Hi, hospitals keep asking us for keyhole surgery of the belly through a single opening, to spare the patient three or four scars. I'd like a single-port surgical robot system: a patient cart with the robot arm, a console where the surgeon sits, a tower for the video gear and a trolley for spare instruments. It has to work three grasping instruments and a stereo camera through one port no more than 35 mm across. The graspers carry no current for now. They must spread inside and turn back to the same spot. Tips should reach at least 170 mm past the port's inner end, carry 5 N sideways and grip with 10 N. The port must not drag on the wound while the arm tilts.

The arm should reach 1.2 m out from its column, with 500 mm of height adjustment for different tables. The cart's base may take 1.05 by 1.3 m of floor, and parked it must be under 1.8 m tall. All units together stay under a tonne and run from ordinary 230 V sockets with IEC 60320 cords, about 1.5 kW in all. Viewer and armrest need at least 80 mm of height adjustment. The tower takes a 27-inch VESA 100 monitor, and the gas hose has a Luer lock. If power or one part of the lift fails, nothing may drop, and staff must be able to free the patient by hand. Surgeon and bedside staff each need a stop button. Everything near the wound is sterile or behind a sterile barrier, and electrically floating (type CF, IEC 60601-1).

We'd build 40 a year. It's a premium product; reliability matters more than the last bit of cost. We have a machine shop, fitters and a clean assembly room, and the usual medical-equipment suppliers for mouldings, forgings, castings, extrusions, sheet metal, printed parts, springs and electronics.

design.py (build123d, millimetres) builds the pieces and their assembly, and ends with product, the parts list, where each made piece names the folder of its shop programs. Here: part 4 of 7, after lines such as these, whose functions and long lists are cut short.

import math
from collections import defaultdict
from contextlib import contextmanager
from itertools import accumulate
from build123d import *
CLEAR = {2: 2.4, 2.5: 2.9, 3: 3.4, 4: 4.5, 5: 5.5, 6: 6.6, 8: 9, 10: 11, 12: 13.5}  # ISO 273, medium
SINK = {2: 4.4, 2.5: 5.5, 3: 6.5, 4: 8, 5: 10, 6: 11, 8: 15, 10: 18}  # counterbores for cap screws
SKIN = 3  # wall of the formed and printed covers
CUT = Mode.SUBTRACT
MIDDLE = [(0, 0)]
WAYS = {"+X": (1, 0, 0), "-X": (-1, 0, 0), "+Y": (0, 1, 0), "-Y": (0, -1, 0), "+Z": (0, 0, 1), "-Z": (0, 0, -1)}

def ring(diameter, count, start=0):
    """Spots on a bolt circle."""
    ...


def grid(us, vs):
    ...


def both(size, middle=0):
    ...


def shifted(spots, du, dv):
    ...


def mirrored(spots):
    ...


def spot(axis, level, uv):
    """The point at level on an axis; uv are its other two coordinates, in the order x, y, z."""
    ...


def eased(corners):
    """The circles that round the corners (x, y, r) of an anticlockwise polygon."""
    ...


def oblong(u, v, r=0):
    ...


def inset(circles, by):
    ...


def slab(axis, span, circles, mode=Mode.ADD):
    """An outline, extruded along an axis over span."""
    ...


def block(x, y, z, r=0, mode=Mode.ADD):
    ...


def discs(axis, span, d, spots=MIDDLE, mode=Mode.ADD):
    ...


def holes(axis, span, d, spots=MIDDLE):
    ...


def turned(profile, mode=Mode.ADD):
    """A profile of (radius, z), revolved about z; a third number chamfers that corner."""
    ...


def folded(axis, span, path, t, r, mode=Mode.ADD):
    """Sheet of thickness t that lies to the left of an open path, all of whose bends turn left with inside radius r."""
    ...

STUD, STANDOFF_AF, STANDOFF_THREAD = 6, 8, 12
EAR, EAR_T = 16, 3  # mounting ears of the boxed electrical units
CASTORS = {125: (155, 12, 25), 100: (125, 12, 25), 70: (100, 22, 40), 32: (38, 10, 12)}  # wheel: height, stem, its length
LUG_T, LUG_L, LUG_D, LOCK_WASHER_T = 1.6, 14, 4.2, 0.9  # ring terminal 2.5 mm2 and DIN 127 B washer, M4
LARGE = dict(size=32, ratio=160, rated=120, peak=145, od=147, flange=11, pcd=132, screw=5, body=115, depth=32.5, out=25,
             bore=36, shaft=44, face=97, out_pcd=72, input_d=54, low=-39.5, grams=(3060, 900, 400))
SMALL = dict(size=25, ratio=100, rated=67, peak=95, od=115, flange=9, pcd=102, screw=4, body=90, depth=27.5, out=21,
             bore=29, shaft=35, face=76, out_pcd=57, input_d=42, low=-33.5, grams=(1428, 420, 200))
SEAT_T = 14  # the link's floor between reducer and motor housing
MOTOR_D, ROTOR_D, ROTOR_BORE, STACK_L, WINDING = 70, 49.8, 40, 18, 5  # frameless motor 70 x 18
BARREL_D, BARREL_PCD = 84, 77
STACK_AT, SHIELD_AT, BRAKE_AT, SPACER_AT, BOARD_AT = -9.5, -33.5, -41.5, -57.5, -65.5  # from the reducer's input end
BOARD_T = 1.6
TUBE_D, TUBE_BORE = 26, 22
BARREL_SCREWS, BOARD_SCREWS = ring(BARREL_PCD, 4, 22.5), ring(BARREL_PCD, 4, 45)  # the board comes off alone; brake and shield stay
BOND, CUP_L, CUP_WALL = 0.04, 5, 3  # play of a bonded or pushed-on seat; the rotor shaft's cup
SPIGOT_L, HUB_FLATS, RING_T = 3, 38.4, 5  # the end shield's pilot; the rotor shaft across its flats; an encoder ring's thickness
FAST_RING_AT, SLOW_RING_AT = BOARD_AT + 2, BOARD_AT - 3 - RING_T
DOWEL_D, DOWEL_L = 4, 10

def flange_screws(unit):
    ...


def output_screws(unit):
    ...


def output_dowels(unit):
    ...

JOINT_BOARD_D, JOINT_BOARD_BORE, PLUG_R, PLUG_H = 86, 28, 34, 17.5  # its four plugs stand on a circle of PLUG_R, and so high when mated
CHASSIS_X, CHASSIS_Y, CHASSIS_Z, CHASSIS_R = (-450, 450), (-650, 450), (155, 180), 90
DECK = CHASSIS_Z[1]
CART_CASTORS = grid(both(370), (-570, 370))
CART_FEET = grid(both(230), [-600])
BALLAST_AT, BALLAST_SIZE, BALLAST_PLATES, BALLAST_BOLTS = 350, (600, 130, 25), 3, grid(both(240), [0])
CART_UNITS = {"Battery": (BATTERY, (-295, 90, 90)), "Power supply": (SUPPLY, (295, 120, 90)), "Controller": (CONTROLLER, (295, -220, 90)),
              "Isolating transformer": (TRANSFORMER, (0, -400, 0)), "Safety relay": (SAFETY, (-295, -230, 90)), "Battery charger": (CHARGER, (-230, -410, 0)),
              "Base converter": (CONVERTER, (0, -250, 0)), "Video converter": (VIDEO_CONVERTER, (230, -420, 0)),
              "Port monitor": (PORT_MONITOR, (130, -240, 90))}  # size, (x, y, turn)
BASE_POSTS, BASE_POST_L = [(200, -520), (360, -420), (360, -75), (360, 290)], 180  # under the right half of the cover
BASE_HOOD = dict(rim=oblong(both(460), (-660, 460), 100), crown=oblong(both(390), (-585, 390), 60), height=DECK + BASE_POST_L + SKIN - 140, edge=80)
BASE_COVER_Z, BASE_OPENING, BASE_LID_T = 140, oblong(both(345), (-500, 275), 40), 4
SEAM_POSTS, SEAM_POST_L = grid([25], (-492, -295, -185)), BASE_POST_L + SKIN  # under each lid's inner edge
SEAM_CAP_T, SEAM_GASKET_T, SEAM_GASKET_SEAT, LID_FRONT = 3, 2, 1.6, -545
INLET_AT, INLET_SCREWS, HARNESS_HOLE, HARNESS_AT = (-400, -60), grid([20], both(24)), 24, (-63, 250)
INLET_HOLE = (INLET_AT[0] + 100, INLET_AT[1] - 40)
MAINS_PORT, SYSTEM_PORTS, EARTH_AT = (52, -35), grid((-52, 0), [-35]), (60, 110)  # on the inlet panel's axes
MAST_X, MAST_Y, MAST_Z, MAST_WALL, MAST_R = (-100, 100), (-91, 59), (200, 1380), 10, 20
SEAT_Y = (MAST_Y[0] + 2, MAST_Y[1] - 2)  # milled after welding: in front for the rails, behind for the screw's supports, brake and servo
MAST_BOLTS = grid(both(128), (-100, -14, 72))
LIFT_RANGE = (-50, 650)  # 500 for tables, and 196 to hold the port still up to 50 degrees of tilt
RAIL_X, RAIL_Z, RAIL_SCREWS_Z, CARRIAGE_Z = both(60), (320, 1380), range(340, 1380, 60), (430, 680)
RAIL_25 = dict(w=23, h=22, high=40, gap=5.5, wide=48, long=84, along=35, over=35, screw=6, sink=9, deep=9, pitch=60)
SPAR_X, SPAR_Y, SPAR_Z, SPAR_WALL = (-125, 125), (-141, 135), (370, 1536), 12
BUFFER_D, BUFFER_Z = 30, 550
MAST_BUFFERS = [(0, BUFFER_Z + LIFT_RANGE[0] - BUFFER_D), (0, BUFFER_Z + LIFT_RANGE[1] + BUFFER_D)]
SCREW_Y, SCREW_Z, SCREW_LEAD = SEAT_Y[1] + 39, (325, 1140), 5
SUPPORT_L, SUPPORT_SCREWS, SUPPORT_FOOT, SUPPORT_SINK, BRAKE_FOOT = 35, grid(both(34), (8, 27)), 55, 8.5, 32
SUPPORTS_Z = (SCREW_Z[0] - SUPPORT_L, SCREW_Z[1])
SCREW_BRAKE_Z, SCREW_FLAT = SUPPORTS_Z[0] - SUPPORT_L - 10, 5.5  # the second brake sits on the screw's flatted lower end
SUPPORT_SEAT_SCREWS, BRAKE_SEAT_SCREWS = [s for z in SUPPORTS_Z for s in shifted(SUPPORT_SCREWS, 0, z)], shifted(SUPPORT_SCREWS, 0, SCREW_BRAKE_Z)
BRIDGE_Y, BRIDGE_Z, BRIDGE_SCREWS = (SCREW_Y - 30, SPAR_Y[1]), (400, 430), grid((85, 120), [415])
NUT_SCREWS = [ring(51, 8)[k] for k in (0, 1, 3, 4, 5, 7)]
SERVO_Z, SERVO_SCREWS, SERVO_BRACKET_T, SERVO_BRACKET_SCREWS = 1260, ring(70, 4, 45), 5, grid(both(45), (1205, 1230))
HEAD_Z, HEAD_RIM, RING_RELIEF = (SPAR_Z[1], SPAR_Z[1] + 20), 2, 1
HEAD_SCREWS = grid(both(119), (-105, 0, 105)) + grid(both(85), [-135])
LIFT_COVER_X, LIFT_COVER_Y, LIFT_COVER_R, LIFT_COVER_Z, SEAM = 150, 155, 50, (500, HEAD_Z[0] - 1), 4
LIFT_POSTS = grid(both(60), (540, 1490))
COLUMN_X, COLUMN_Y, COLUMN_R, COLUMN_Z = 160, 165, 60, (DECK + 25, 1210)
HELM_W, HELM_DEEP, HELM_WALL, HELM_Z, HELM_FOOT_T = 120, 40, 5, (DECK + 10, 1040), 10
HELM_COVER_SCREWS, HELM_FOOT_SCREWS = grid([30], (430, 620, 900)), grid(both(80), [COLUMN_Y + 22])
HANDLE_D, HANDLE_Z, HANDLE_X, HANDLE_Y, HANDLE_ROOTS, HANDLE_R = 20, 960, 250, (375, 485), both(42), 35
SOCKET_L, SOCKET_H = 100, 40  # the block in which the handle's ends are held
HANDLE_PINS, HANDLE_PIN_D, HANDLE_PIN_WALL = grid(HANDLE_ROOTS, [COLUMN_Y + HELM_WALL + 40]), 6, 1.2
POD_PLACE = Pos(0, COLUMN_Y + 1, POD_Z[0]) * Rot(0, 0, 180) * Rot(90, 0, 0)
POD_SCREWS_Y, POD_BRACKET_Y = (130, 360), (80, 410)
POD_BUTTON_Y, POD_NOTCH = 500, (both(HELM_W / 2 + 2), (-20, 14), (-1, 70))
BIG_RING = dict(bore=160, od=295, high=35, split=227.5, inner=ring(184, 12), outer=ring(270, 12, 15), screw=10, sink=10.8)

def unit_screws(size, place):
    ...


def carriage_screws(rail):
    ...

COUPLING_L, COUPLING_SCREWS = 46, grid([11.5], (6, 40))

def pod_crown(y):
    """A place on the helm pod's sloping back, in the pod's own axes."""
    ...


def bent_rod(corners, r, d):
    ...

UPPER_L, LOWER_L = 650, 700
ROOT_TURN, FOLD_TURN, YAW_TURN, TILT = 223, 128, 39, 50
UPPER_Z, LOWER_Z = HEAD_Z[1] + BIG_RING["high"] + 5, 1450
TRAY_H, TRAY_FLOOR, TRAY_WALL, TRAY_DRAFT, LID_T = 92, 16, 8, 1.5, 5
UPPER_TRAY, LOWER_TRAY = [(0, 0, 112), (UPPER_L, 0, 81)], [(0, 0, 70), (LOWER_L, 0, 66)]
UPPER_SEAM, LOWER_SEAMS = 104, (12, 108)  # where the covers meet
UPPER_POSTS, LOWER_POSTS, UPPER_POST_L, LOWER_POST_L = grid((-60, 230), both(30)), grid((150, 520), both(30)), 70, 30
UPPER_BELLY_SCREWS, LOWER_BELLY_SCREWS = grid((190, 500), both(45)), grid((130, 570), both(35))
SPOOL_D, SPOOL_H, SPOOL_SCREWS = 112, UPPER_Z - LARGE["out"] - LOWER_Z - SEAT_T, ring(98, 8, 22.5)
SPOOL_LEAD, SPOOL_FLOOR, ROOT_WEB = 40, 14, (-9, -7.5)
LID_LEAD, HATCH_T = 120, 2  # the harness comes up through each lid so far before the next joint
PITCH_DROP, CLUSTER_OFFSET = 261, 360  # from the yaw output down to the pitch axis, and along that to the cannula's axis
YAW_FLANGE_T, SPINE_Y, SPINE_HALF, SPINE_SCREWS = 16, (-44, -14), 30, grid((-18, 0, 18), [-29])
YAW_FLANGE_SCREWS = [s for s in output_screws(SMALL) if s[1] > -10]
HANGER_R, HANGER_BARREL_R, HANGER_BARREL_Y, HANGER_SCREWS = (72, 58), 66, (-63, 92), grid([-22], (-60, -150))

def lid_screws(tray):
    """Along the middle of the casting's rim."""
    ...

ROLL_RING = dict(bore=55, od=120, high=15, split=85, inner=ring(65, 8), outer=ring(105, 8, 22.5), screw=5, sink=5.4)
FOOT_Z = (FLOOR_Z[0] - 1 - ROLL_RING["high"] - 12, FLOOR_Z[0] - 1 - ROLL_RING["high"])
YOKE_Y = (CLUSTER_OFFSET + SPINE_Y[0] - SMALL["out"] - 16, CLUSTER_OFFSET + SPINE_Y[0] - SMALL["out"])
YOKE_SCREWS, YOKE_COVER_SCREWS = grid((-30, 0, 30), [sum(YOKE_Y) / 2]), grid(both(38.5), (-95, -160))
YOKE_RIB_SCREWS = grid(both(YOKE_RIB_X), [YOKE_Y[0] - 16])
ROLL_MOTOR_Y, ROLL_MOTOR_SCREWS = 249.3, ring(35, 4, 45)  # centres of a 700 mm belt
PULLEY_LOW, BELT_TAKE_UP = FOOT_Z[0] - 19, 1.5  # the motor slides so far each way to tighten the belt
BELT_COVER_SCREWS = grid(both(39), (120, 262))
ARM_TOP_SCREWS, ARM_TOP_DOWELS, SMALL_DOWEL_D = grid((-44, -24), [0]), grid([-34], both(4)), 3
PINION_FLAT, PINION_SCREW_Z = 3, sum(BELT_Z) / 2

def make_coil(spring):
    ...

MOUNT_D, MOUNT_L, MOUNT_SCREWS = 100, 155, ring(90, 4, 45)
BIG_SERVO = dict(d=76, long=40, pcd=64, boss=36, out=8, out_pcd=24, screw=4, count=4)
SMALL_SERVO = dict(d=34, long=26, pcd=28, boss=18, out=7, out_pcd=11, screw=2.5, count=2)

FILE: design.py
MOUNT_FLOOR, CHEEK_X, SHOULDER_Z, ELBOW_Z, CRANK_L, FOREARM_L = 5, (17, 22), -205, -505, 130, 400
FOREARM_X, FOREARM_HALF, UPPER_ARM_X = (-30, -8), 17, (-6, 14)
GIMBAL_AT = (sum(FOREARM_X) / 2, -FOREARM_L)
GIMBAL_RADII = (135, 90, 60, 40)  # from the hand to each gimbal servo's output
GIMBAL_T, PIVOT_D, PIVOT_W = 9, 19, 10
PIVOT_SEAT = PIVOT_D + 0.02  # for retaining compound
SHOULDER_COVER_SCREWS, SHOULDER_LEAD = grid([0], (-45, -125)), (40, -70)
SHOULDER_HALF, FRAME_TOP, FRAME_BAR, FRAME_LEG = 42, MOUNT_FLOOR - BIG_SERVO["out"], 12, 11
FRAME_LEGS = {-1: (-20, -80), 1: (-20, -80, -175)}  # the screws' heights in the front and the rear leg
# A spring lifts the crank with about the 4 N m that forearm and gimbal weigh on it, so that the arm floats near level without power.
SPRING_POSTS, SPRING_POST_D = [(20, -27), (-75, SHOULDER_Z)], 8  # on the cheek, and on the crank
BALANCE_SPRING = dict(wire=1.6, outer=14, active_coils=54, free_length=102, fitted_length=round(math.dist(*SPRING_POSTS) - SPRING_POST_D, 2))


def case_screws(servo):
    return ring(servo["pcd"], servo["count"], 45 if servo["count"] == 4 else 0)


def hub_screws(servo):
    return ring(servo["out_pcd"], servo["count"], 45 if servo["count"] == 4 else 0)


def servo_seat(servo, axis, span, at=(0, 0)):
    holes(axis, span, servo["boss"] + 1, [at])
    holes(axis, span, CLEAR[servo["screw"]], shifted(case_screws(servo), *at))


def make_servo_case(servo):
    """Face on z = 0, output up."""
    r = servo["boss"] / 2
    with BuildPart() as case:
        turned([(0, -servo["long"]), (servo["d"] / 2, -servo["long"], 2), (servo["d"] / 2, 0), (r + 0.1, 0), (r + 0.1, -1.9), (r + 1.1, -1.9), (r + 1.1, -6.1), (0, -6.1)])
        holes("Z", (-8, 0), servo["screw"], case_screws(servo))
    return case.part


def make_servo_output(servo):
    r = servo["boss"] / 2
    with BuildPart() as output:
        turned([(0, -6), (r + 1, -6), (r + 1, -2), (r, -2), (r, servo["out"], 0.4), (0, servo["out"])])
        holes("Z", (servo["out"] - 9, servo["out"]), servo["screw"], hub_screws(servo))
    return output.part


def make_master_mount():
    with BuildPart() as mount:
        turned([(BIG_SERVO["boss"] / 2 + 0.5, 0), (MOUNT_D / 2, 0, 2), (MOUNT_D / 2, MOUNT_L, 0.5), (40, MOUNT_L, 0.5), (40, MOUNT_FLOOR), (BIG_SERVO["boss"] / 2 + 0.5, MOUNT_FLOOR)])
        holes("Z", (0, MOUNT_FLOOR), CLEAR[4], case_screws(BIG_SERVO))
        holes("Z", (MOUNT_L - 14, MOUNT_L), 4, MOUNT_SCREWS)
        holes("Y", (30, MOUNT_D), 10, [(0, 62)])
    return mount.part


def frame_screws(side):
    return grid([side * (SHOULDER_HALF - FRAME_LEG / 2)], FRAME_LEGS[side])


def make_shoulder_frame():
    """Hangs on the yaw servo, and ties the two cheeks into a stiff channel."""
    out, inside, roof = SHOULDER_HALF, SHOULDER_HALF - FRAME_LEG, FRAME_TOP - FRAME_BAR
    front, rear = FRAME_LEGS[-1][-1] - 10, FRAME_LEGS[1][-1] - 10
    with BuildPart() as frame:
        slab("X", both(CHEEK_X[0]), eased([(-out, front), (-inside, front), (-inside, roof, 7), (inside, roof, 7), (inside, rear), (out, rear), (out, FRAME_TOP), (-out, FRAME_TOP)]))
        holes("Z", (roof, FRAME_TOP), CLEAR[4], hub_screws(BIG_SERVO))
        for side in (1, -1):
            holes("X", (side * 4, side * CHEEK_X[0]), 4, frame_screws(1) + frame_screws(-1))
    return frame.part


def make_shoulder_cheek():
    half, low, top = SHOULDER_HALF, SHOULDER_Z - SHOULDER_HALF, FRAME_TOP - 7
    with BuildPart() as cheek:
        slab("X", CHEEK_X, eased([(-half, low, 30), (half, low, 30), (half, top, 3), (-half, top, 3)]))
        holes("X", CHEEK_X, CLEAR[4], frame_screws(1) + mirrored(frame_screws(1)))
        holes("X", CHEEK_X, 5, mirrored(SPRING_POSTS[:1]))
        servo_seat(BIG_SERVO, "X", CHEEK_X, (0, SHOULDER_Z))
        holes("X", CHEEK_X, 3, SHOULDER_COVER_SCREWS)
    return cheek.part


def make_spring_post(reach):
    """Its groove lies so far from the face that it is screwed into."""
    r = SPRING_POST_D / 2
    with BuildPart() as post:
        turned([(0, -5), (2.5, -5, 0.5), (2.5, 0), (r, 0), (r, reach - 1), (2.5, reach - 1), (2.5, reach + 1), (r, reach + 1), (r, reach + 3, 0.5), (0, reach + 3)])
    return post.part


def make_balance_spring():
    return make_coil(BALANCE_SPRING)


def make_shoulder_cover():
    x, plan = (CHEEK_X[1], 68), [(0, SHOULDER_Z, 50), (28, -28, 22), (-28, -28, 22)]
    with BuildPart() as cover:
        slab("X", x, plan)
        fillet(cover.faces().sort_by(Axis.X)[-1].edges(), 16)
        slab("X", (x[0], x[1] - 14), inset(plan, SKIN), CUT)
        slab("X", (x[0], x[1] - SKIN), inset(plan, 11), CUT)
        discs("X", (x[0], x[1] - 1), 13, SHOULDER_COVER_SCREWS)
        holes("X", x, CLEAR[3], SHOULDER_COVER_SCREWS)
        holes("X", (x[0] + 5, x[1]), SINK[3], SHOULDER_COVER_SCREWS)
        holes("Y", both(60), 7, [SHOULDER_LEAD])
    return cover.part


def make_master_upper_arm():
    hub = shifted(hub_screws(BIG_SERVO), 0, SHOULDER_Z)
    with BuildPart() as arm:
        slab("X", UPPER_ARM_X, [(0, ELBOW_Z, 22), (0, SHOULDER_Z, 30)])
        slab("X", (UPPER_ARM_X[0], UPPER_ARM_X[1] - 3), [(0, ELBOW_Z + 45, 17), (0, SHOULDER_Z - 55, 22)], CUT)
        holes("X", UPPER_ARM_X, PIVOT_SEAT, [(0, ELBOW_Z)])
        holes("X", UPPER_ARM_X, CLEAR[4], hub)
        holes("X", (UPPER_ARM_X[0], UPPER_ARM_X[0] + 6), SINK[4], hub)
    return arm.part


def make_master_crank():
    x = (BIG_SERVO["out"] - CHEEK_X[1], FOREARM_X[1])
    with BuildPart() as crank:
        slab("X", x, [(-CRANK_L, SHOULDER_Z, 14), (0, SHOULDER_Z, 26)])
        holes("X", x, 6, [(-CRANK_L, SHOULDER_Z)])
        holes("X", x, 5, SPRING_POSTS[1:])
        holes("X", x, CLEAR[4], shifted(hub_screws(BIG_SERVO), 0, SHOULDER_Z))
        holes("X", (x[1] - 3, x[1]), SINK[4], shifted(hub_screws(BIG_SERVO), 0, SHOULDER_Z))
    return crank.part


def make_master_rod():
    length = SHOULDER_Z - ELBOW_Z
    with BuildPart() as rod:
        slab("Z", (0, PIVOT_W), [(0, 0, 14), (26, -17, -11), (length - 26, -17, -11), (length, 0, 14), (length - 26, 17, -11), (26, 17, -11)])
        holes("Z", (0, PIVOT_W), PIVOT_SEAT, grid((0, length), [0]))
    return rod.part


def make_master_forearm():
    z = both(FOREARM_HALF, ELBOW_Z)
    x, y = GIMBAL_AT
    with BuildPart() as arm:
        slab("Z", z, [(x, y, 21), (x + 23, y + 32, -12), (FOREARM_X[1] - 3, 20, 3), (FOREARM_X[0] + 3, 20, 3), (x - 23, y + 32, -12)])
        holes("Z", (z[0], z[1] - 4), SMALL_SERVO["d"] + 2, [GIMBAL_AT])
        block(both(7, x), (y + 28, -CRANK_L - 20), (z[0], z[1] - 4), 6.5, CUT)
        servo_seat(SMALL_SERVO, "Z", z, GIMBAL_AT)
        holes("X", FOREARM_X, 6, grid((0, -CRANK_L), [ELBOW_Z]))
    return arm.part


def gimbal_link(k):
    """An elbow from one servo's output (z = 0) to the next servo, whose axis runs along x through the hand."""
    height, reach, t, half = GIMBAL_RADII[k], GIMBAL_RADII[k + 1] + SMALL_SERVO["out"], GIMBAL_T, 17.5
    with BuildPart() as link:
        slab("Y", both(half), eased([(-13, 0, 2), (reach + t - 4, 0, 15), (reach + t - 4, height - 32, 6), (reach, height - 22, 6), (reach, height + half, 1),
                                     (reach - 4, height + half, 1), (reach - 4, t, 6), (-13, t, 2)]))
        holes("Z", (0, t), CLEAR[2.5], hub_screws(SMALL_SERVO))
        servo_seat(SMALL_SERVO, "X", (reach - 4, reach), (0, height))
    return link.part


def make_outer_gimbal_link():
    return gimbal_link(0)


def make_middle_gimbal_link():
    return gimbal_link(1)


def make_inner_gimbal_link():
    return gimbal_link(2)


PADDLE = [(9.5, 10), (11, 10), (21, 62), (19.5, 62)]  # radius, height: a leaf 1.5 thick
PADDLE_RIB = [(14, 31), (20, 62), (13.4, 62), (10, 35)]  # stops on the stem, and takes the pinch there
PADDLE_HINGE, PADDLE_SWING, MAGNET_AT, SENSOR_Z = (11.2, 15), 10, (17.2, 54), (46, 60)
GRIP_HUB_H, GRIP_FLUTE_D = 12, 4.8  # each hub screw's counterbore goes on up the stem as an open flute, which is so narrow beside the sensor


def make_master_grip():
    """A stem with two springy finger paddles; z = 0 on the last servo's output. A sensor in the stem reads the paddles' magnets."""
    flute = (GRIP_HUB_H, SENSOR_Z[0] - 2)
    with BuildPart() as grip:
        turned([(1, 0), (12.5, 0), (12.5, GRIP_HUB_H), (8.4, GRIP_HUB_H), (5, 50), (5, 66, 1), (2.1, 66), (2.1, SENSOR_Z[0]), (1, SENSOR_Z[0])])
        for side in (1, -1):
            for half, corners in ((5, PADDLE), (1, PADDLE_RIB)):
                slab("X", both(half), eased([(side * r, z) for r, z in corners[::side]]))
            holes("Y", (side * MAGNET_AT[0], side * 22), 4.2, [(0, MAGNET_AT[1])])
        holes("Z", (0, 16), CLEAR[2.5], hub_screws(SMALL_SERVO))
        holes("Z", (GIMBAL_T, flute[1]), SINK[2.5], hub_screws(SMALL_SERVO))
        holes("Z", (flute[1], 70), GRIP_FLUTE_D, hub_screws(SMALL_SERVO))
        for x, _ in hub_screws(SMALL_SERVO):
            block(sorted((x, 2 * x)), both(SINK[2.5] / 2), flute, mode=CUT)
    return grip.part


def make_rod(d, span):
    with BuildPart() as rod:
        discs("Z", span, d)
    return rod.part


def make_pivot_ring(inner):
    with BuildPart() as race:
        if inner:
            turned([(3, -2), (5, -2), (5, 3), (6.4, 5), (5, 7), (5, PIVOT_W + 2), (3, PIVOT_W + 2)])
        else:
            turned([(5.1, 0), (PIVOT_D / 2, 0, 0.3), (PIVOT_D / 2, PIVOT_W, 0.3), (5.1, PIVOT_W), (5.1, 7), (6.5, 5), (5.1, 3)])
    return race.part


# ---------------------------------------------------------------- vision tower
TOWER = Pos(-1250, -830, 0) * Rot(0, 0, 30)
TOWER_BASE_Z = (CASTORS[100][0], CASTORS[100][0] + 25)
TOWER_BASE_Y, TOWER_BASE_R, BUMPER_T = (-420, 290), 60, 4
TOWER_CASTORS, TOWER_INLET_Y = grid(both(225), (-385, 205)), 285
TOWER_INLET_SCREWS = [(-v, TOWER_INLET_Y - u) for u, v in INLET_SCREWS]
SHELF_X, SHELF_Y, SHELF_R, SHELF_T, RIM_H = 240, (-290, 205), 45, 2, 26

SHELVES = (TOWER_BASE_Z[1] + RIM_H + SHELF_T + 2, 605, 889, 1173, 1420)  # their tops
UPRIGHT_WALL, UPRIGHT_R = 4, 6
UPRIGHT_X, UPRIGHT_Y, UPRIGHT_WIDE, UPRIGHT_TOP = (SHELF_X, SHELF_X + 40), (-40, 145), 120, SHELVES[-1] - 3
TOWER_BASE_X = both(UPRIGHT_X[1] + 8)
SHELF_SCREWS = grid(UPRIGHT_Y, [-SHELF_T - RIM_H / 2])
CASE_SCREWS, CASE_FOOT_SPOTS, MONITOR_AT, SHELF_HOLE = grid(both(180), [-80]), grid(both(170), (-225, 80)), (195, -150), (0, 175)
BACK_SCREWS, BACK_Y = grid(both(SHELF_X + 20), (260, 760, 1260)), UPRIGHT_Y[1] + UPRIGHT_WIDE / 2
CASE_H, CASE_FEET, PROCESSOR_H = 152, 10, 72
TOWER_UNITS, HUNG_Z = ("Mains unit", "Insufflator", "Generator", "Image processor"), -SHELF_T - 28 - CASE_H - CASE_FEET
MONITOR_TURN, MONITOR_POST_H, MONITOR_REACH, MONITOR_Z, DOUBLER_T = -18, 36, 60, 215, 6
MONITOR_SIZE, VESA = (660, 415, 50), grid(both(50), both(50))  # VESA 100, M4


def make_tower_base():
    with BuildPart() as plate:
        block(TOWER_BASE_X, TOWER_BASE_Y, TOWER_BASE_Z, TOWER_BASE_R)
        block(both(150), (-230, 205), TOWER_BASE_Z, 30, CUT)
        holes("Z", TOWER_BASE_Z, 12, TOWER_CASTORS)
        holes("Z", TOWER_BASE_Z, 6, TOWER_INLET_SCREWS)
        holes("Z", (TOWER_BASE_Z[0], TOWER_BASE_Z[0] + 14), 4, [(EARTH_AT[1], TOWER_INLET_Y - EARTH_AT[0])])
    return plate.part


def make_corner_bumper():
    """The grey guard round each corner of the base; the origin lies where the base's edges meet."""
    t, leg = BUMPER_T, TOWER_BASE_R + 20
    with BuildPart() as bumper:
        folded("Z", (TOWER_BASE_Z[0] - 8, TOWER_BASE_Z[1] + 8), [(t, -leg), (t, t), (-leg, t)], t, TOWER_BASE_R)
    return bumper.part


def make_tower_upright():
    x, z = both(20), (TOWER_BASE_Z[1], UPRIGHT_TOP)
    with BuildPart() as upright:
        block(x, both(UPRIGHT_WIDE / 2), z, UPRIGHT_R)
        slab("Z", z, inset(oblong(x, both(UPRIGHT_WIDE / 2), UPRIGHT_R), UPRIGHT_WALL), CUT)
        holes("X", (x[0], x[0] + UPRIGHT_WALL), 4, [(0, top + SHELF_SCREWS[0][1]) for top in SHELVES])
        holes("Y", both(UPRIGHT_WIDE / 2), 4, [(0, z) for _, z in BACK_SCREWS[:3]])
    return upright.part


def make_upright_cap():
    with BuildPart() as cap:
        block(both(20), (UPRIGHT_Y[0] - UPRIGHT_WIDE / 2, BACK_Y), (UPRIGHT_TOP, UPRIGHT_TOP + 3), UPRIGHT_R)
    return cap.part


def make_side_strip():
    with BuildPart() as strip:
        block((11, 14), (UPRIGHT_Y[0] + UPRIGHT_WIDE / 2, UPRIGHT_Y[1] - UPRIGHT_WIDE / 2), (TOWER_BASE_Z[1] + 12, UPRIGHT_TOP - 8))
    return strip.part


def make_shelf_plate():
    z = (-SHELF_T, 0)
    with BuildPart() as plate:
        slab("Z", z, eased([(-SHELF_X, SHELF_Y[0], SHELF_R), (SHELF_X, SHELF_Y[0], SHELF_R), (SHELF_X, SHELF_Y[1] - 1), (-SHELF_X, SHELF_Y[1] - 1)]))
        holes("Z", z, CLEAR[6], CASE_SCREWS)
        holes("Z", z, CLEAR[10], [MONITOR_AT])
        holes("Z", z, 40, [SHELF_HOLE])  # cables
    return plate.part


def make_shelf_doubler():
    """Spreads the monitor's moment under the top shelf."""
    z = (-SHELF_T - DOUBLER_T, -SHELF_T)
    with BuildPart() as plate:
        block((152, SHELF_X - SHELF_T), both(90, MONITOR_AT[1]), z, 6)
        holes("Z", z, CLEAR[10], [MONITOR_AT])
    return plate.part


def make_shelf_rim():
    with BuildPart() as rim:
        folded("Z", (-SHELF_T - RIM_H, -SHELF_T), [(-SHELF_X, SHELF_Y[1] - 1), (-SHELF_X, SHELF_Y[0]), (SHELF_X, SHELF_Y[0]), (SHELF_X, SHELF_Y[1] - 1)], SHELF_T, SHELF_R - SHELF_T)
        holes("X", both(SHELF_X), CLEAR[4], SHELF_SCREWS)
    return rim.part


def make_back_panel():
    y = (BACK_Y, BACK_Y + 2)
    with BuildPart() as panel:
        slab("Y", y, oblong(both(UPRIGHT_X[1] - 6), (TOWER_BASE_Z[1] + 30, 1310), 6))
        holes("Y", y, CLEAR[4], BACK_SCREWS)
        for x, z in grid(range(-200, 201, 50), [1235]):
            slab("Y", y, oblong(both(6, x), both(45, z), 5), CUT)  # vents
    return panel.part


def make_equipment_case(height=CASE_H, half=SHELF_X - 6, front=SHELF_Y[0] + 4, hung=False):
    """Stands on z = 0 on its rubber feet, or hangs by the bosses on its top."""
    with BuildPart() as case:
        block(both(half), (front, 130), (CASE_FEET, CASE_FEET + height), 40)
        discs("Z", (0, CASE_FEET), 30, CASE_FOOT_SPOTS)
        if hung:
            discs("Z", (CASE_FEET + height, CASE_FEET + height + 28), 24, CASE_SCREWS)
            holes("Z", (CASE_FEET + height + 14, CASE_FEET + height + 28), 6, CASE_SCREWS)
    return case.part


def make_case_bar():
    """The bowed grip across a case's front."""
    front = SHELF_Y[0] + 4
    with BuildPart() as bar:
        with BuildSketch(Plane.XY.offset(CASE_FEET + 52)):
            with BuildLine():
                ThreePointArc((-190, front), (0, front - 26), (190, front))
                Line((190, front), (-190, front))
            make_face()
        extrude(amount=48)
    return bar.part


def make_processor_screen():
    front = SHELF_Y[0] + 24
    with BuildPart() as screen:
        block((-10, 165), (front - 2, front), (CASE_FEET + 10, CASE_FEET + 62))
        discs("Y", (front - 8, front), 20, grid((-110, -60), [CASE_FEET + 24]))
        block((-110, 0), (front - 0.5, front), both(1, CASE_FEET + 24))
    return screen.part


def make_monitor_post():
    with BuildPart() as post:
        turned([(5, 0), (28, 0, 1), (28, MONITOR_POST_H, 1), (5, MONITOR_POST_H)])
    return post.part


def make_monitor_bracket():
    """Swivels on its post until the screw is tightened; the monitor hangs on its front."""
    with BuildPart() as bracket:
        folded("X", (-MONITOR_REACH - 65, 35), [(-35, 0), (45, 0), (45, MONITOR_Z + 65)], 5, 6.5)
        slab("Y", (39, 46), eased([(-MONITOR_REACH + 65, 60, 15), (40, 25), (40, MONITOR_Z + 70), (-MONITOR_REACH + 65, MONITOR_Z + 70)]), CUT)
        holes("Z", (0, 5), CLEAR[10])
        holes("Y", (40, 45), CLEAR[4], shifted(VESA, -MONITOR_REACH, MONITOR_Z))
    return bracket.part


SCREEN = oblong(both(299), both(168, 28))  # 27 inch, 16 : 9


def make_monitor():
    """Its back on y = 0."""
    width, height, deep = MONITOR_SIZE
    with BuildPart() as monitor:
        slab("Y", (-deep, 0), oblong(both(width / 2), (20 - height / 2, 20 + height / 2), 22))
        fillet(monitor.faces().sort_by(Axis.Y)[-1].edges(), 15)
        slab("Y", (-deep, 2 - deep), oblong(both(300.5), both(169.5, 28)), CUT)
        holes("Y", (-10, 0), 4, VESA)
    return monitor.part


def make_monitor_screen():
    with BuildPart() as screen:
        slab("Y", (0.5 - MONITOR_SIZE[2], 2 - MONITOR_SIZE[2]), SCREEN)
    return screen.part


# ---------------------------------------------------------------- instrument trolley
TROLLEY = Pos(1595, -1812, 0) * Rot(0, 0, 13)
LEG_X, LEG_Y, LEG_D, LEG_WALL, HOOP_Z, HOOP_R = 228, 320, 25, 1.5, (CASTORS[70][0], 958), 105
TROLLEY_SHELVES, TROLLEY_RAILS, RAIL_D, TRAY_SHEET, TRAY_LIP = (345, 800), (425, 845), 6, 1.2, 20
TROLLEY_HALF = (LEG_X - LEG_D / 2, LEG_Y + LEG_D / 2)
MAT_T, SPARES, SPARE_HEADING = 3, ((-25, 15), (10, -151)), 38
HOOP_PATH = [(-LEG_X, 0, HOOP_Z[0]), (-LEG_X, 0, HOOP_Z[1]), (LEG_X, 0, HOOP_Z[1]), (LEG_X, 0, HOOP_Z[0])]


def make_trolley_hoop():
    with BuildPart() as hoop:
        add(bent_rod(HOOP_PATH, HOOP_R, LEG_D))
        add(bent_rod(HOOP_PATH, HOOP_R, LEG_D - 2 * LEG_WALL), mode=CUT)
        holes("X", both(LEG_X + LEG_D), RAIL_D + 0.1, grid([0], TROLLEY_RAILS))
        holes("Y", (-LEG_D, 0), RAIL_D + 0.1, grid(both(LEG_X), TROLLEY_RAILS))
    return hoop.part


def make_trolley_shelf():
    (x, y), relief = TROLLEY_HALF, 4
    with BuildPart() as shelf:
        folded("Y", both(y - relief), [(x, -TRAY_LIP), (x, 0), (-x, 0), (-x, -TRAY_LIP)], TRAY_SHEET, 1.5)
        folded("X", both(x - relief), [(y, -TRAY_LIP), (y, 0), (-y, 0), (-y, -TRAY_LIP)], TRAY_SHEET, 1.5)
    return shelf.part


def make_long_guard_rail():
    return make_rod(RAIL_D, both(LEG_Y - LEG_D / 2 + 4))


def make_short_guard_rail():
    return make_rod(RAIL_D, both(LEG_X + LEG_D / 2 - 0.5))


def make_trolley_mat():
    with BuildPart() as mat:
        block(both(TROLLEY_HALF[0] - 3), both(TROLLEY_HALF[1] - 3), (0, MAT_T), 10)
    return mat.part


# ---------------------------------------------------------------- putting it together
placed, bodies, orders, modules = defaultdict(list), defaultdict(list), [[]], {}
joins, joints, couples, drives, stops, loops, limbs, springs, tools, cables, beside = ([] for _ in range(11))
HERE, OVER = Location(), Rot(180, 0, 0)
TOOLS = ("tool 1", "tool 2", "endoscope", "tool 3")  # by quadrant
HANDS = ("left master", "right master")
HARNESS_D, CORE_D, COAX_D = 6, 1.8, 3  # the arm's harness, one of its cores, and the twin coax beside it
CORES_OVER = PLUG_H + 3.2 * CORE_D  # cores leave a plug straight, and have turned at this height over the board


def facing(way, level, spots):
    """Places whose z points along way."""
    return [Location(Plane(spot(way, level, uv), z_dir=WAYS[way])) for uv in spots]


def at(spots, z=0):
    return [Pos(x, y, z) for x, y in spots]


def join(how, *pairs):
    joins.extend([a, b, how] for a, b in pairs)


class Site:
    """A set of axes on one body. Pieces are put there in the order of assembly."""

    def __init__(self, frame, body):
        self.frame, self.body = frame, body

    def on(self, place=HERE, body=None):
        return Site(self.frame * place, body or self.body)

    def point(self, *xyz):
        return (self.frame * Pos(*xyz)).position

    def way(self, way):
        return self.point(*WAYS.get(way, way)) - self.frame.position

    def copy(self, piece, place=HERE):
        placed[piece].append(self.frame * place)
        bodies[self.body].append(name := f"{piece}-{len(placed[piece])}")
        return name

    def step(self, way, travel, *names):
        orders[-1].append({"put": list(names), **({"from": self.way(way), "travel": travel} if way else {})})
        return names

    def put(self, piece, way=None, travel=0, place=HERE):
        return self.step(way, travel, self.copy(piece, place))[0]

    def many(self, piece, way, travel, places):
        return self.step(way, travel, *[self.copy(piece, place) for place in places])

    def screws(self, kind, way, level, spots, then=None):
        """then: the move that brings them to the mouth of their holes, taken backwards."""
        travel = float(kind.rpartition("x")[2]) + 2
        names = self.many(kind.replace(" ", " screw "), way, travel, facing(way, level, spots))
        if then:
            orders[-1][-1] = {"put": list(names), "path": [self.way(way) * (travel + 5), self.way(then)]}
        return names

    def rail_screws(self, kind, level, xs, zs, carriages, covered, push):
        """The screws that the carriages cover go in last, with the carriages pushed along."""
        self.screws(kind, "-Y", level, grid(xs, [z for z in zs if z not in covered]))
        self.screws(kind, "-Y", level, grid(xs, covered))
        orders[-1][-1]["aside"] = {name: self.way((0, 0, push)) for name in carriages}

    def standoffs(self, length, way, level, spots):
        return self.many(f"Standoff M5x{length}", way, STUD + 2, facing(way, level, spots))

    def dowels(self, holder, way, level, spots, proud=DOWEL_L / 2):
        """Pressed into the face at level."""
        places = [place * Pos(0, 0, proud - DOWEL_L) for place in facing(way, level, spots)]
        join("press", *[(pin, holder) for pin in self.many("Small dowel", way, DOWEL_L + 2, places)])

    def grommets(self, wall, hole, long, way, level, spots):
        join("snap", *[(name, wall) for name in self.many(f"Grommet {hole}x{long}", way, long + 4, facing(way, level, spots))])

    @contextmanager
    def group(self, name, way=None, travel=0):
        """What is put inside is built aside, and then comes from way."""
        orders.append([])
        yield
        steps = orders.pop()
        orders[-1].append({"group": name, "steps": steps})
        self.step(way, travel, "@" + name)

    def joint(self, name, moves, axis, span=None, origin=(0, 0, 0), kind="hinge", **words):
        joints.append({"name": name, "type": kind, "on": self.body, "moves": moves, "at": self.point(*origin), "axis": self.way(axis),
                       **({"range": list(span)} if span else {}), **words})

    def via(self, *corners):
        """Corners of a cable's way on this body."""
        return [(self.body, self.point(*corner)) for corner in corners]


def drive(joint, by, rated, peak, speed, brake=False):
    drives.append({"joint": joint, "by": list(by), "rated": rated, "peak": peak, "speed": speed, "brake": brake})


def cable(d, *runs, finish="black rubber", bend=3.2):
    """A cable from corner to corner, bent at each to a radius of so many diameters."""
    corners = [corner for run in runs for corner in run]
    legs = [b[1] - a[1] for a, b in zip(corners, corners[1:])]
    through = [[*corners[0], legs[0].normalized()]]
    for k, ((body, corner), before, after) in enumerate(zip(corners[1:], legs, legs[1:])):
        room = min((corner - through[-1][1]).length, after.length / (1 if k == len(legs) - 2 else 2))
        reach = min(bend * d * math.tan(math.radians(before.get_angle(after)) / 2), room)
        for leg, sign in ((before, -1), (after, 1)):
            point = corner + leg.normalized() * (sign * reach)
            if (point - through[-1][1]).length > 0.05:
                through.append([body, point, leg.normalized()])
    if (corners[-1][1] - through[-1][1]).length > 0.05:
        through.append([*corners[-1], legs[-1].normalized()])
    cables.append({"d": d, "finish": finish, "through": through})


def encoder_ring(site, piece, seat):
    """Held by a set screw, which bears at the radius seat; it comes off again for work on board or brake."""
    with site.group(f"{site.body} {piece}", "-Z", RING_T + 2):
        site.put(piece)
        site.put("Rotor set screw", "+X", 8, facing("+X", seat + 4, [(0, RING_T / 2)])[0])


def joint_module(name, unit, seat, output, span, speed, dowelled=True):
    """Builds a joint into the link at seat; output is the same place on the next link."""
    size, low = "Large" if unit is LARGE else "Small", unit["low"]
    rotor = seat.on(body=f"{name} rotor")
    _, flange, wave = seat.step("+Z", 45, seat.copy(f"{size} reducer housing"), output.copy(f"{size} reducer output"), rotor.copy(f"{size} reducer input"))
    shaft = rotor.put(f"{size} rotor shaft", "-Z", 10)
    for way in ("+X", "+Y"):
        rotor.many("Rotor set screw", way, 6, facing(way, unit["input_d"] / 2 + 4, [(0, low + CUP_L / 2)]))
    housing = seat.put(f"{size} motor housing", "-Z", 100)
    seat.screws("Cap M5x35" if unit is LARGE else "Cap M4x30", "+Z", unit["flange"], flange_screws(unit))
    stack = Pos(0, 0, low + STACK_AT)
    stator, magnets = seat.step("-Z", 65, seat.copy("Joint stator", stack), rotor.copy("Joint rotor", stack))
    bush = seat.put("Lead bush", "+X", 10, facing("+X", BARREL_D / 2, [(0, low + SHIELD_AT + 5)])[0])
    with seat.group(f"{name} end shield", "-Z", 35):
        shield = seat.put("End shield", place=Pos(0, 0, low + SHIELD_AT))
        place = Pos(0, 0, low + BRAKE_AT + 1.5)
        outer, inner = seat.step("+Z", 10, seat.copy("Rotor bearing outer ring", place), rotor.copy("Rotor bearing inner ring", place))
    place = Pos(0, 0, low + BRAKE_AT)
    seat.step("-Z", 26, seat.copy("Brake body", place), rotor.copy("Brake disc", place))
    seat.screws("Cap M3x30", "-Z", low + SPACER_AT, BARREL_SCREWS)
    encoder_ring(rotor.on(Pos(0, 0, low + FAST_RING_AT)), "Motor encoder ring", HUB_FLATS / 2)
    seat.many("Board spacer", "-Z", 10, at(BOARD_SCREWS, low + BOARD_AT))
    seat.put("Joint board", "-Z", 10, Pos(0, 0, low + BOARD_AT) * OVER)
    seat.screws("Cap M3x16", "-Z", low + BOARD_AT - BOARD_T, BOARD_SCREWS)
    tube = output.put(f"{size} guard tube", "+Z", 145)
    encoder_ring(output.on(Pos(0, 0, low + SLOW_RING_AT)), "Output encoder ring", TUBE_D / 2 - 0.02)
    if dowelled:
        join("press", *[(pin, flange) for pin in output.many("Output dowel", "+Z", DOWEL_L, at(output_dowels(unit), unit["out"] - DOWEL_L / 2))])
    join("press", (outer, shield), (inner, shaft))  # the inner ring's k5 seat is drawn at its nominal size
    join("glue", (stator, housing), (magnets, shaft), (tube, flange), (bush, housing))
    seat.joint(name, output.body, "+Z", span)
    seat.joint(rotor.body, rotor.body, "+Z")
    couples.append({"follows": rotor.body, "drive": name, "ratio": -unit["ratio"], "between": [wave, flange], "unit": True})
    drive(name, (stator, magnets), unit["rated"], unit["peak"], speed, brake=True)
    face = low + BOARD_AT - BOARD_T
    for d, side, r, z in ((CORE_D, 1, MOTOR_D / 2 - 2, low + SHIELD_AT + 5), (CORE_D, -1, BARREL_D / 2, low + BRAKE_AT - 9)):  # the loose cores of motor and brake
        cable(d, seat.via((side * r, 0, z), (side * 52, 0, z), (side * 52, 0, face - CORES_OVER), (side * PLUG_R, 0, face - CORES_OVER), (side * PLUG_R, 0, face - 2)))
    modules[name] = (seat, output, face)


def castors(site, kind, spots, turns=None):
    made = []
    for k, (x, y) in enumerate(spots):
        place = Pos(x, y, 0) * Rot(0, 0, turns[k] if turns else 90)
        made.append(site.step("-Z", 45, site.copy(f"{kind} castor", place), site.copy(f"{kind} castor wheels", place))[0])
    return made


def boxed_units(site, level, units):
    for piece, (size, (x, y, turn)) in units.items():
        site.put(piece, "+Z", 20, Pos(x, y, level) * Rot(0, 0, turn))
        site.screws("Cap M6x12", "+Z", level + EAR_T, unit_screws(size, (x, y, turn)))


def system_socket(site, spots):
    site.many("System socket", "-X", 25, facing("-X", 0, spots))
    site.many("Socket nut", "+X", 24, facing("-X", 0, spots))


def earth_stud(site):
    """The protective earth has a screw of its own, in a thread that is masked from the paint."""
    site.put("Earth lug", "+Z", 10)
    site.put("Lock washer", "+Z", 10, Pos(0, 0, LUG_T))
    site.screws("Cap M4x12", "+Z", LUG_T + LOCK_WASHER_T, MIDDLE)


def earth_wire(stud, *start):
    cable(2.6, *start, stud.via((LUG_L + 16, 0, LUG_D / 2), (LUG_L, 0, LUG_D / 2)), finish="#9ab820 plastic")


def inlet_panel(site, name):
    with site.group(f"{name} inlet", "-Z", 20):
        panel = site.put("Inlet panel")
        join("snap", (site.put("Mains inlet", "-X", 45, Pos(0, *MAINS_PORT)), panel))
        system_socket(site, SYSTEM_PORTS)
    site.screws("Button M6x12", "-Z", -SKIN, INLET_SCREWS)
    stud, (y, z) = site.on(Pos(*EARTH_AT, 0) * Rot(0, 0, -90) * OVER), MAINS_PORT
    earth_stud(stud)
    earth_wire(stud, site.via((40, y + 8, z + 6), (EARTH_AT[0], y + 8, z + 6)))


def stop_button(site):
    site.put("Stop button", "+Z", 45)
    site.put("Stop button nut", "-Z", 40)


def cart_base(cart):
    cart.grommets(cart.put("Chassis"), 40, DECK - CHASSIS_Z[0], "+Z", DECK, [INLET_HOLE])
    castors(cart, "Cart", CART_CASTORS)
    cart.many("Stabiliser foot", "-Z", 40, at(CART_FEET))
    inlet_panel(cart.on(Pos(*INLET_AT, CHASSIS_Z[0])), "cart")
    boxed_units(cart, DECK, CART_UNITS)
    for k in range(BALLAST_PLATES):
        cart.put("Ballast plate", "+Z", 30, Pos(0, BALLAST_AT, DECK + k * BALLAST_SIZE[2]))
    cart.screws("Cap M12x100", "+Z", DECK + BALLAST_PLATES * BALLAST_SIZE[2], shifted(BALLAST_BOLTS, 0, BALLAST_AT))
    cart.standoffs(BASE_POST_L, "+Z", DECK, BASE_POSTS + mirrored(BASE_POSTS))
    cart.standoffs(SEAM_POST_L, "+Z", DECK, SEAM_POSTS + mirrored(SEAM_POSTS))


def column(cart):
    lift, screw = cart.on(body="lift"), cart.on(Pos(0, SCREW_Y, 0), "lift screw")
    fixed, nut = screw.on(body=cart.body), screw.on(body="lift")
    with cart.group("mast", "+Z", 30):
        foot, mast = cart.put("Mast foot"), cart.put("Mast", "+Z", 20)
        join("weld", (foot, mast))  # MIG fillet all round
        cart.grommets(mast, HARNESS_HOLE, MAST_WALL, "+Y", MAST_Y[1], [HARNESS_AT])
    cart.screws("Cap M12x40", "+Z", MAST_Z[0], MAST_BOLTS)
    carriages = []
    for x in RAIL_X:
        carriages += cart.step("-Y", 30, cart.copy("Lift rail", Pos(x, SEAT_Y[0], 0)), *[lift.copy("Lift carriage", Pos(x, SEAT_Y[0], z)) for z in CARRIAGE_Z])[1:]
    covered = [z for z in RAIL_SCREWS_Z if any(abs(z - middle) < RAIL_25["long"] / 2 for middle in CARRIAGE_Z)]
    cart.rail_screws("Cap M6x20", SEAT_Y[0] - RAIL_25["h"] + RAIL_25["sink"], RAIL_X, RAIL_SCREWS_Z, carriages, covered, 120)
    ends = cart.many("Lift buffer", "-Y", 12, facing("-Y", MAST_Y[0], MAST_BUFFERS))
    with cart.group("ball screw", "+Y", 60):
        spindle, ball_nut = screw.step(None, 0, screw.copy("Lift screw"), nut.copy("Lift nut", Pos(0, 0, BRIDGE_Z[0])))
        lift.put("Nut bridge", "+Z", 830)
        nut.screws("Cap M6x25", "-Z", BRIDGE_Z[0] - 10, NUT_SCREWS)
        for z, way in zip(SUPPORTS_Z, ("-Z", "+Z")):
            _, inner = screw.step(way, 85, fixed.copy("Screw support", Pos(0, 0, z)), screw.copy("Screw support ring", Pos(0, 0, z)))
            join("press", (inner, spindle))  # a push fit against the shoulder; the lift hangs on the lock nut
        screw.put("Screw lock nut", "+Z", 50, Pos(0, 0, SCREW_Z[1] + SUPPORT_L))
        screw.step("-Z", SUPPORT_L + 5, fixed.copy("Screw brake", Pos(0, 0, SCREW_BRAKE_Z)), screw.copy("Screw brake disc", Pos(0, 0, SCREW_BRAKE_Z)))
    cart.screws("Cap M8x55", "+Y", SEAT_Y[1] + SUPPORT_FOOT - SUPPORT_SINK, SUPPORT_SEAT_SCREWS, then=(0, 60, 100))
    cart.screws("Cap M6x40", "+Y", SEAT_Y[1] + BRAKE_FOOT, BRAKE_SEAT_SCREWS, then=(0, 60, 0))
    hubs = screw.on(Pos(0, 0, SCREW_Z[1] + 59))
    with hubs.group("coupling", "+Z", 25):
        coupling = hubs.put("Lift coupling")
        hubs.screws("Cap M4x12", "-Y", -5, COUPLING_SCREWS)
    cart.put("Servo bracket")
    orders[-1][-1]["path"] = [cart.way((0, 3, 0)), cart.way((0, 0, 200))]  # over the mast's top, and into its seat
    cart.screws("Cap M6x12", "+Y", SEAT_Y[1] + SERVO_BRACKET_T, SERVO_BRACKET_SCREWS)
    servo = screw.step("+Z", 40, fixed.copy("Lift servo", Pos(0, 0, SERVO_Z)), screw.copy("Lift servo shaft", Pos(0, 0, SERVO_Z)))
    fixed.screws("Cap M5x14", "+Z", SERVO_Z + 8, SERVO_SCREWS)
    join("clamp", (coupling, spindle), (coupling, servo[1]))
    with cart.group("spar", "-Y", 300):
        lift.put("Spar")
        striker = lift.put("Lift buffer", "+Y", 12, facing("+Y", SPAR_Y[0] + SPAR_WALL, [(0, BUFFER_Z)])[0])
    lift.screws("Cap M6x20", "-Y", SPAR_Y[0], [s for x, z in grid(RAIL_X, CARRIAGE_Z) for s in shifted(carriage_screws(RAIL_25), x, z)])
    for turn in (0, 180):
        lift.screws("Cap M8x30", "-X" if turn else "+X", SPAR_X[not turn], BRIDGE_SCREWS)
        side = lift.on(Rot(0, 0, turn))
        side.standoffs(LIFT_COVER_X - SKIN - SPAR_X[1], "+X", SPAR_X[1], LIFT_POSTS)
        with side.group(f"lift cover {turn}", "+X", 170):
            join("glue", (side.put("Lift cover"), side.put("Seam strip", "+Y", 10)))
        side.screws("Button M5x10", "+X", LIFT_COVER_X, LIFT_POSTS)
    cart.joint("lift", "lift", "+Z", LIFT_RANGE, kind="slide")
    fixed.joint("lift screw", "lift screw", "+Z")
    couples.append({"follows": "lift screw", "drive": "lift", "ratio": -360 / SCREW_LEAD, "between": [spindle, ball_nut], "unit": True})
    stops.extend({"joint": "lift", "at": travel, "between": [striker, end]} for travel, end in zip(LIFT_RANGE, ends))
    drive("lift", servo, 2150, 6000, 100, brake=True)

    cart.put("Base cover", "+Z", 1550, Pos(0, 0, BASE_COVER_Z))
    with cart.group("helm", "+Z", 200):
        foot, post = cart.put("Helm foot"), cart.put("Helm post", "+Z", 20)
        socket = cart.put("Handle socket", "+Y", 50, Pos(0, 0, HANDLE_Z))
        join("weld", (foot, post), (socket, post), (cart.put("Pod bracket", "+Y", 50), post))
        with cart.group("helm pod", "+Y", 160):
            cart.put("Helm pod", place=POD_PLACE)
            stop_button(cart.on(POD_PLACE * pod_crown(POD_BUTTON_Y)))
        for y in POD_SCREWS_Y:
            cart.on(POD_PLACE * pod_crown(y)).screws("Button M4x8", "+Z", 0, MIDDLE)
        cart.put("Steering handle", "+Y", 180, Pos(0, 0, HANDLE_Z))
        cart.screws("Cap M8x20", "-Y", COLUMN_Y, grid(HANDLE_ROOTS, [HANDLE_Z]))
        pins = cart.many("Handle pin", "+Z", SOCKET_H, at(HANDLE_PINS, HANDLE_Z))
        orders[-1][-1] = {"put": list(pins), "path": [cart.way("+Z") * (HELM_Z[1] - HANDLE_Z + SOCKET_H / 2 + 3), cart.way("-Y") * 60]}  # over the post, through the pod's open front
        join("press", *[(pin, socket) for pin in pins])
    cart.screws("Cap M8x35", "-Z", CHASSIS_Z[0], HELM_FOOT_SCREWS)
    for side, way, placing in (("Right", "+X", list), ("Left", "-X", mirrored)):
        with cart.group(f"{side} column cover", way, 180):
            cover = cart.put(f"{side} column cover")
            join("glue", *[(nut, cover) for nut in cart.many("Nut plate", "-Y", 10, facing("-Y", COLUMN_Y - SKIN, placing(HELM_COVER_SCREWS)))])
        orders[-1][-1] = {"put": orders[-1][-1]["put"], "path": [cart.way(way) * 52, cart.way("+Z") * 125, cart.way(way) * 130]}  # over the units on the deck
        cart.screws("Button M4x12", "+Y", COLUMN_Y + HELM_WALL, placing(HELM_COVER_SCREWS))
        orders[-1][-1]["travel"] = 170  # through the helm pod
    crown = BASE_COVER_Z + BASE_HOOD["height"]
    for way, turn in (("+X", 0), ("-X", 180)):
        cart.put("Base lid", way, 480, Pos(0, 0, crown + BASE_LID_T / 2) * Rot(0, turn, 0))
    cart.screws("Button M5x16", "+Z", crown + BASE_LID_T, BASE_POSTS + mirrored(BASE_POSTS))
    cap = crown + BASE_LID_T + SEAM_GASKET_SEAT
    cart.put("Lid seam gasket", "+Z", 10, Pos(0, 0, cap - (SEAM_GASKET_SEAT + SEAM_GASKET_T) / 2))
    cart.put("Lid seam cap", "+Z", 10, Pos(0, 0, cap))
    cart.screws("Button M5x16", "+Z", cap + SEAM_CAP_T, SEAM_POSTS + mirrored(SEAM_POSTS))
    return lift


def boom_top(link, size, tray, posts, length, seam, hatch=None):
    lid, crown = link.put(f"{size} lid", "+Z", 30, Pos(0, 0, TRAY_H)), TRAY_H + LID_T + length + SKIN
    link.screws("Cap M4x12", "+Z", TRAY_H + LID_T, lid_screws(tray))
    link.grommets(lid, 40, LID_T, "+Z", TRAY_H + LID_T, [(tray[1][0] - LID_LEAD, 0)])
    link.standoffs(length, "+Z", TRAY_H + LID_T, posts)
    link.put(f"{size} top cover", "+Z", 70, Pos(0, 0, seam))
    link.screws("Button M5x10", "+Z", crown, posts[:2] if hatch else posts)
    if hatch:
        link.put(hatch, "+Z", 10, Pos(0, 0, crown))
        link.screws("Button M5x12", "+Z", crown + HATCH_T, posts[2:])


def boom_belly(link, size, spots, seam):
    link.put(f"{size} belly cover", "-Z", 140, Pos(0, 0, seam) * OVER)
    link.screws("Button M5x10", "-Z", -SKIN, spots)


def boom(lift):
    upper = Site(Pos(0, 0, UPPER_Z) * Rot(0, 0, ROOT_TURN), "upper boom")
    lower = upper.on(Pos(UPPER_L, 0, LOWER_Z - UPPER_Z) * Rot(0, 0, FOLD_TURN), "lower boom")
    hanger = lower.on(Pos(LOWER_L, 0, -SMALL["out"]) * Rot(0, 0, YAW_TURN), "hanger")
    yoke = hanger.on(Pos(0, -CLUSTER_OFFSET, -PITCH_DROP) * Rot(0, TILT, 0), "yoke")
    # Cables set the ranges: root 100 degrees each way from the cart's front, fold 160 from straight, yaw 150, pitch from plumb to level.
    # The controller keeps the arm off the column, and moves lift and boom with yaw and pitch so that the port stands still.
    head, root = lift.on(Pos(0, 0, HEAD_Z[1])), upper.on(Pos(0, 0, HEAD_Z[1] - UPPER_Z))
    with lift.group("column head", "+Z", 120):
        lift.put("Head plate")
        joint_module("root", LARGE, head, root, (270 + 30 - ROOT_TURN - 100, 270 + 30 - ROOT_TURN + 100), 15, dowelled=False)
    lift.screws("Cap M8x30", "+Z", HEAD_Z[1] - 8.5, HEAD_SCREWS)
    head.step("+Z", 40, head.copy("Root bearing outer ring"), root.copy("Root bearing inner ring"))
    head.screws("Cap M10x40", "+Z", BIG_RING["high"] - BIG_RING["sink"], BIG_RING["outer"])
    upper.put("Root flange", "+Z", 20)
    upper.screws("Cap M5x14", "+Z", ROOT_WEB[1], output_screws(LARGE))  # tightened where the bearing has centred the flange

    elbow = upper.on(Pos(UPPER_L, 0, 0) * OVER)
    with upper.group("upper boom", "+Z", 40):
        upper.put("Upper boom")
        joint_module("fold", LARGE, elbow, lower.on(Pos(0, 0, UPPER_Z - LOWER_Z) * OVER), (FOLD_TURN - 160, FOLD_TURN + 160), 15)
        boom_belly(upper, "Upper", UPPER_BELLY_SCREWS, UPPER_SEAM)
        join("glue", (elbow.put("Elbow collar", "+Z", 30), "Large reducer housing-2"))
    upper.screws("Cap M10x40", "+Z", SEAT_T, BIG_RING["inner"])
    boom_top(upper, "Upper", UPPER_TRAY, UPPER_POSTS, UPPER_POST_L, UPPER_SEAM)

    lower.put("Elbow spool", "-Z", 20, Pos(0, 0, SEAT_T))
    lower.screws("Cap M5x20", "-Z", SEAT_T + SPOOL_H - SPOOL_FLOOR, output_screws(LARGE))
    wrist = lower.on(Pos(LOWER_L, 0, 0) * OVER)
    with lower.group("lower boom", "-Z", 135):
        lower.put("Lower boom")
        joint_module("yaw", SMALL, wrist, hanger.on(Pos(0, 0, SMALL["out"]) * OVER), (-150, 150), 15)
        boom_top(lower, "Lower", LOWER_TRAY, LOWER_POSTS, LOWER_POST_L, LOWER_SEAMS[0], "Yaw hatch")
    lower.screws("Cap M6x25", "-Z", 6.5, SPOOL_SCREWS)
    boom_belly(lower, "Lower", LOWER_BELLY_SCREWS, LOWER_SEAMS[1])
    join("glue", (wrist.put("Yaw collar", "+Z", 30), "Small reducer housing-1"))

    with hanger.group("hanger", "-Z", 30):
        hanger.put("Hanger spine")
        hanger.put("Yaw flange", "+Z", 20)
        hanger.screws("Cap M8x25", "+Z", -8.5, SPINE_SCREWS)
        joint_module("pitch", SMALL, hanger.on(Pos(0, SPINE_Y[0], -PITCH_DROP) * Rot(90, 0, 0)),
                     yoke.on(Pos(0, CLUSTER_OFFSET + SPINE_Y[0], 0) * Rot(90, 0, 0)), (TILT - 90, TILT), 10)
    hanger.screws("Cap M4x20", "-Z", -YAW_FLANGE_T, YAW_FLANGE_SCREWS)
    for side, way, sign in (("Right", "+X", 1), ("Left", "-X", -1)):
        hanger.put(f"{side} hanger cover", way, 80)
        hanger.screws("Cap M4x12", way, sign * (SPINE_HALF + 4), HANGER_SCREWS)
    return upper, lower, hanger, yoke

def roll_axis(yoke):
    cluster = yoke.on(body="cluster")
    motor, pinion = yoke.on(Pos(0, ROLL_MOTOR_Y, 0)), yoke.on(Pos(0, ROLL_MOTOR_Y, 0), "roll pinion")
    seat = Pos(0, 0, FOOT_Z[1])
    with yoke.group("yoke", "-Y", 30):
        foot = yoke.put("Yoke foot")
        yoke.put("Yoke plate", "+Z", 20)
        yoke.screws("Cap M8x40", "-Z", FOOT_Z[0], YOKE_SCREWS)
        yoke.screws("Cap M5x30", "-Z", FOOT_Z[0] + 5.5, YOKE_RIB_SCREWS)
        gear_motor = yoke.step("+Z", 40, motor.copy("Roll motor", seat), pinion.copy("Roll motor shaft", seat))
        motor.screws("Cap M4x16", "-Z", FOOT_Z[0] + 4.5, ROLL_MOTOR_SCREWS)
        small = pinion.put("Roll pinion", "-Z", 20)
        pinion.put("Set screw", "+X", 10, facing("+X", PINION_FLAT + 6, [(0, PINION_SCREW_Z)])[0])
        yoke.step("+Z", 20, yoke.copy("Roll bearing outer ring", seat), cluster.copy("Roll bearing inner ring", seat))
        yoke.screws("Cap M5x20", "+Z", FOOT_Z[1] + ROLL_RING["high"] - ROLL_RING["sink"], ROLL_RING["outer"])
        brushes, rings = yoke.step("+Z", 20, yoke.copy("Slip ring stator", seat), cluster.copy("Slip ring rotor", seat))
        loop = yoke.put("Roll belt")
        orders[-1][-1]["path"] = [yoke.way((0, 18, 0)), yoke.way((0, 0, -22))]
        yoke.put("Belt cover", "-Z", 20)
        yoke.screws("Cap M4x25", "-Z", PULLEY_LOW + 1, BELT_COVER_SCREWS)
        with yoke.group("cannula arm", "-Z", 35):
            large = cluster.put("Roll pulley")
            with cluster.group("dowelled arm", "-Z", 10):
                arm = cluster.put("Cannula arm")
                cluster.dowels(arm, "+Z", PULLEY_LOW, ARM_TOP_DOWELS)
            cluster.screws("Cap M5x16", "+Z", PULLEY_LOW + 6, ARM_TOP_SCREWS)
        cluster.screws("Cap M5x35", "-Z", PULLEY_LOW + 6, ROLL_RING["inner"][1::2])
    yoke.screws("Cap M4x20", "-Y", YOKE_Y[0], output_screws(SMALL))
    yoke.put("Yoke cover", "-Y", 70)
    yoke.screws("Tapping 2.9x25", "+Y", YOKE_Y[1], YOKE_COVER_SCREWS)
    join("glue", (brushes, foot), (rings, "Cluster floor-1"))
    yoke.joint("roll", "cluster", "+Z", (-170, 170))
    motor.joint("roll pinion", "roll pinion", "+Z")
    couples.append({"follows": "roll pinion", "drive": "roll", "between": [small, large], "belt": loop})
    drive("roll", gear_motor, 20, 21, 20, brake=True)  # the current is limited to the belt's 420 N
    return cluster
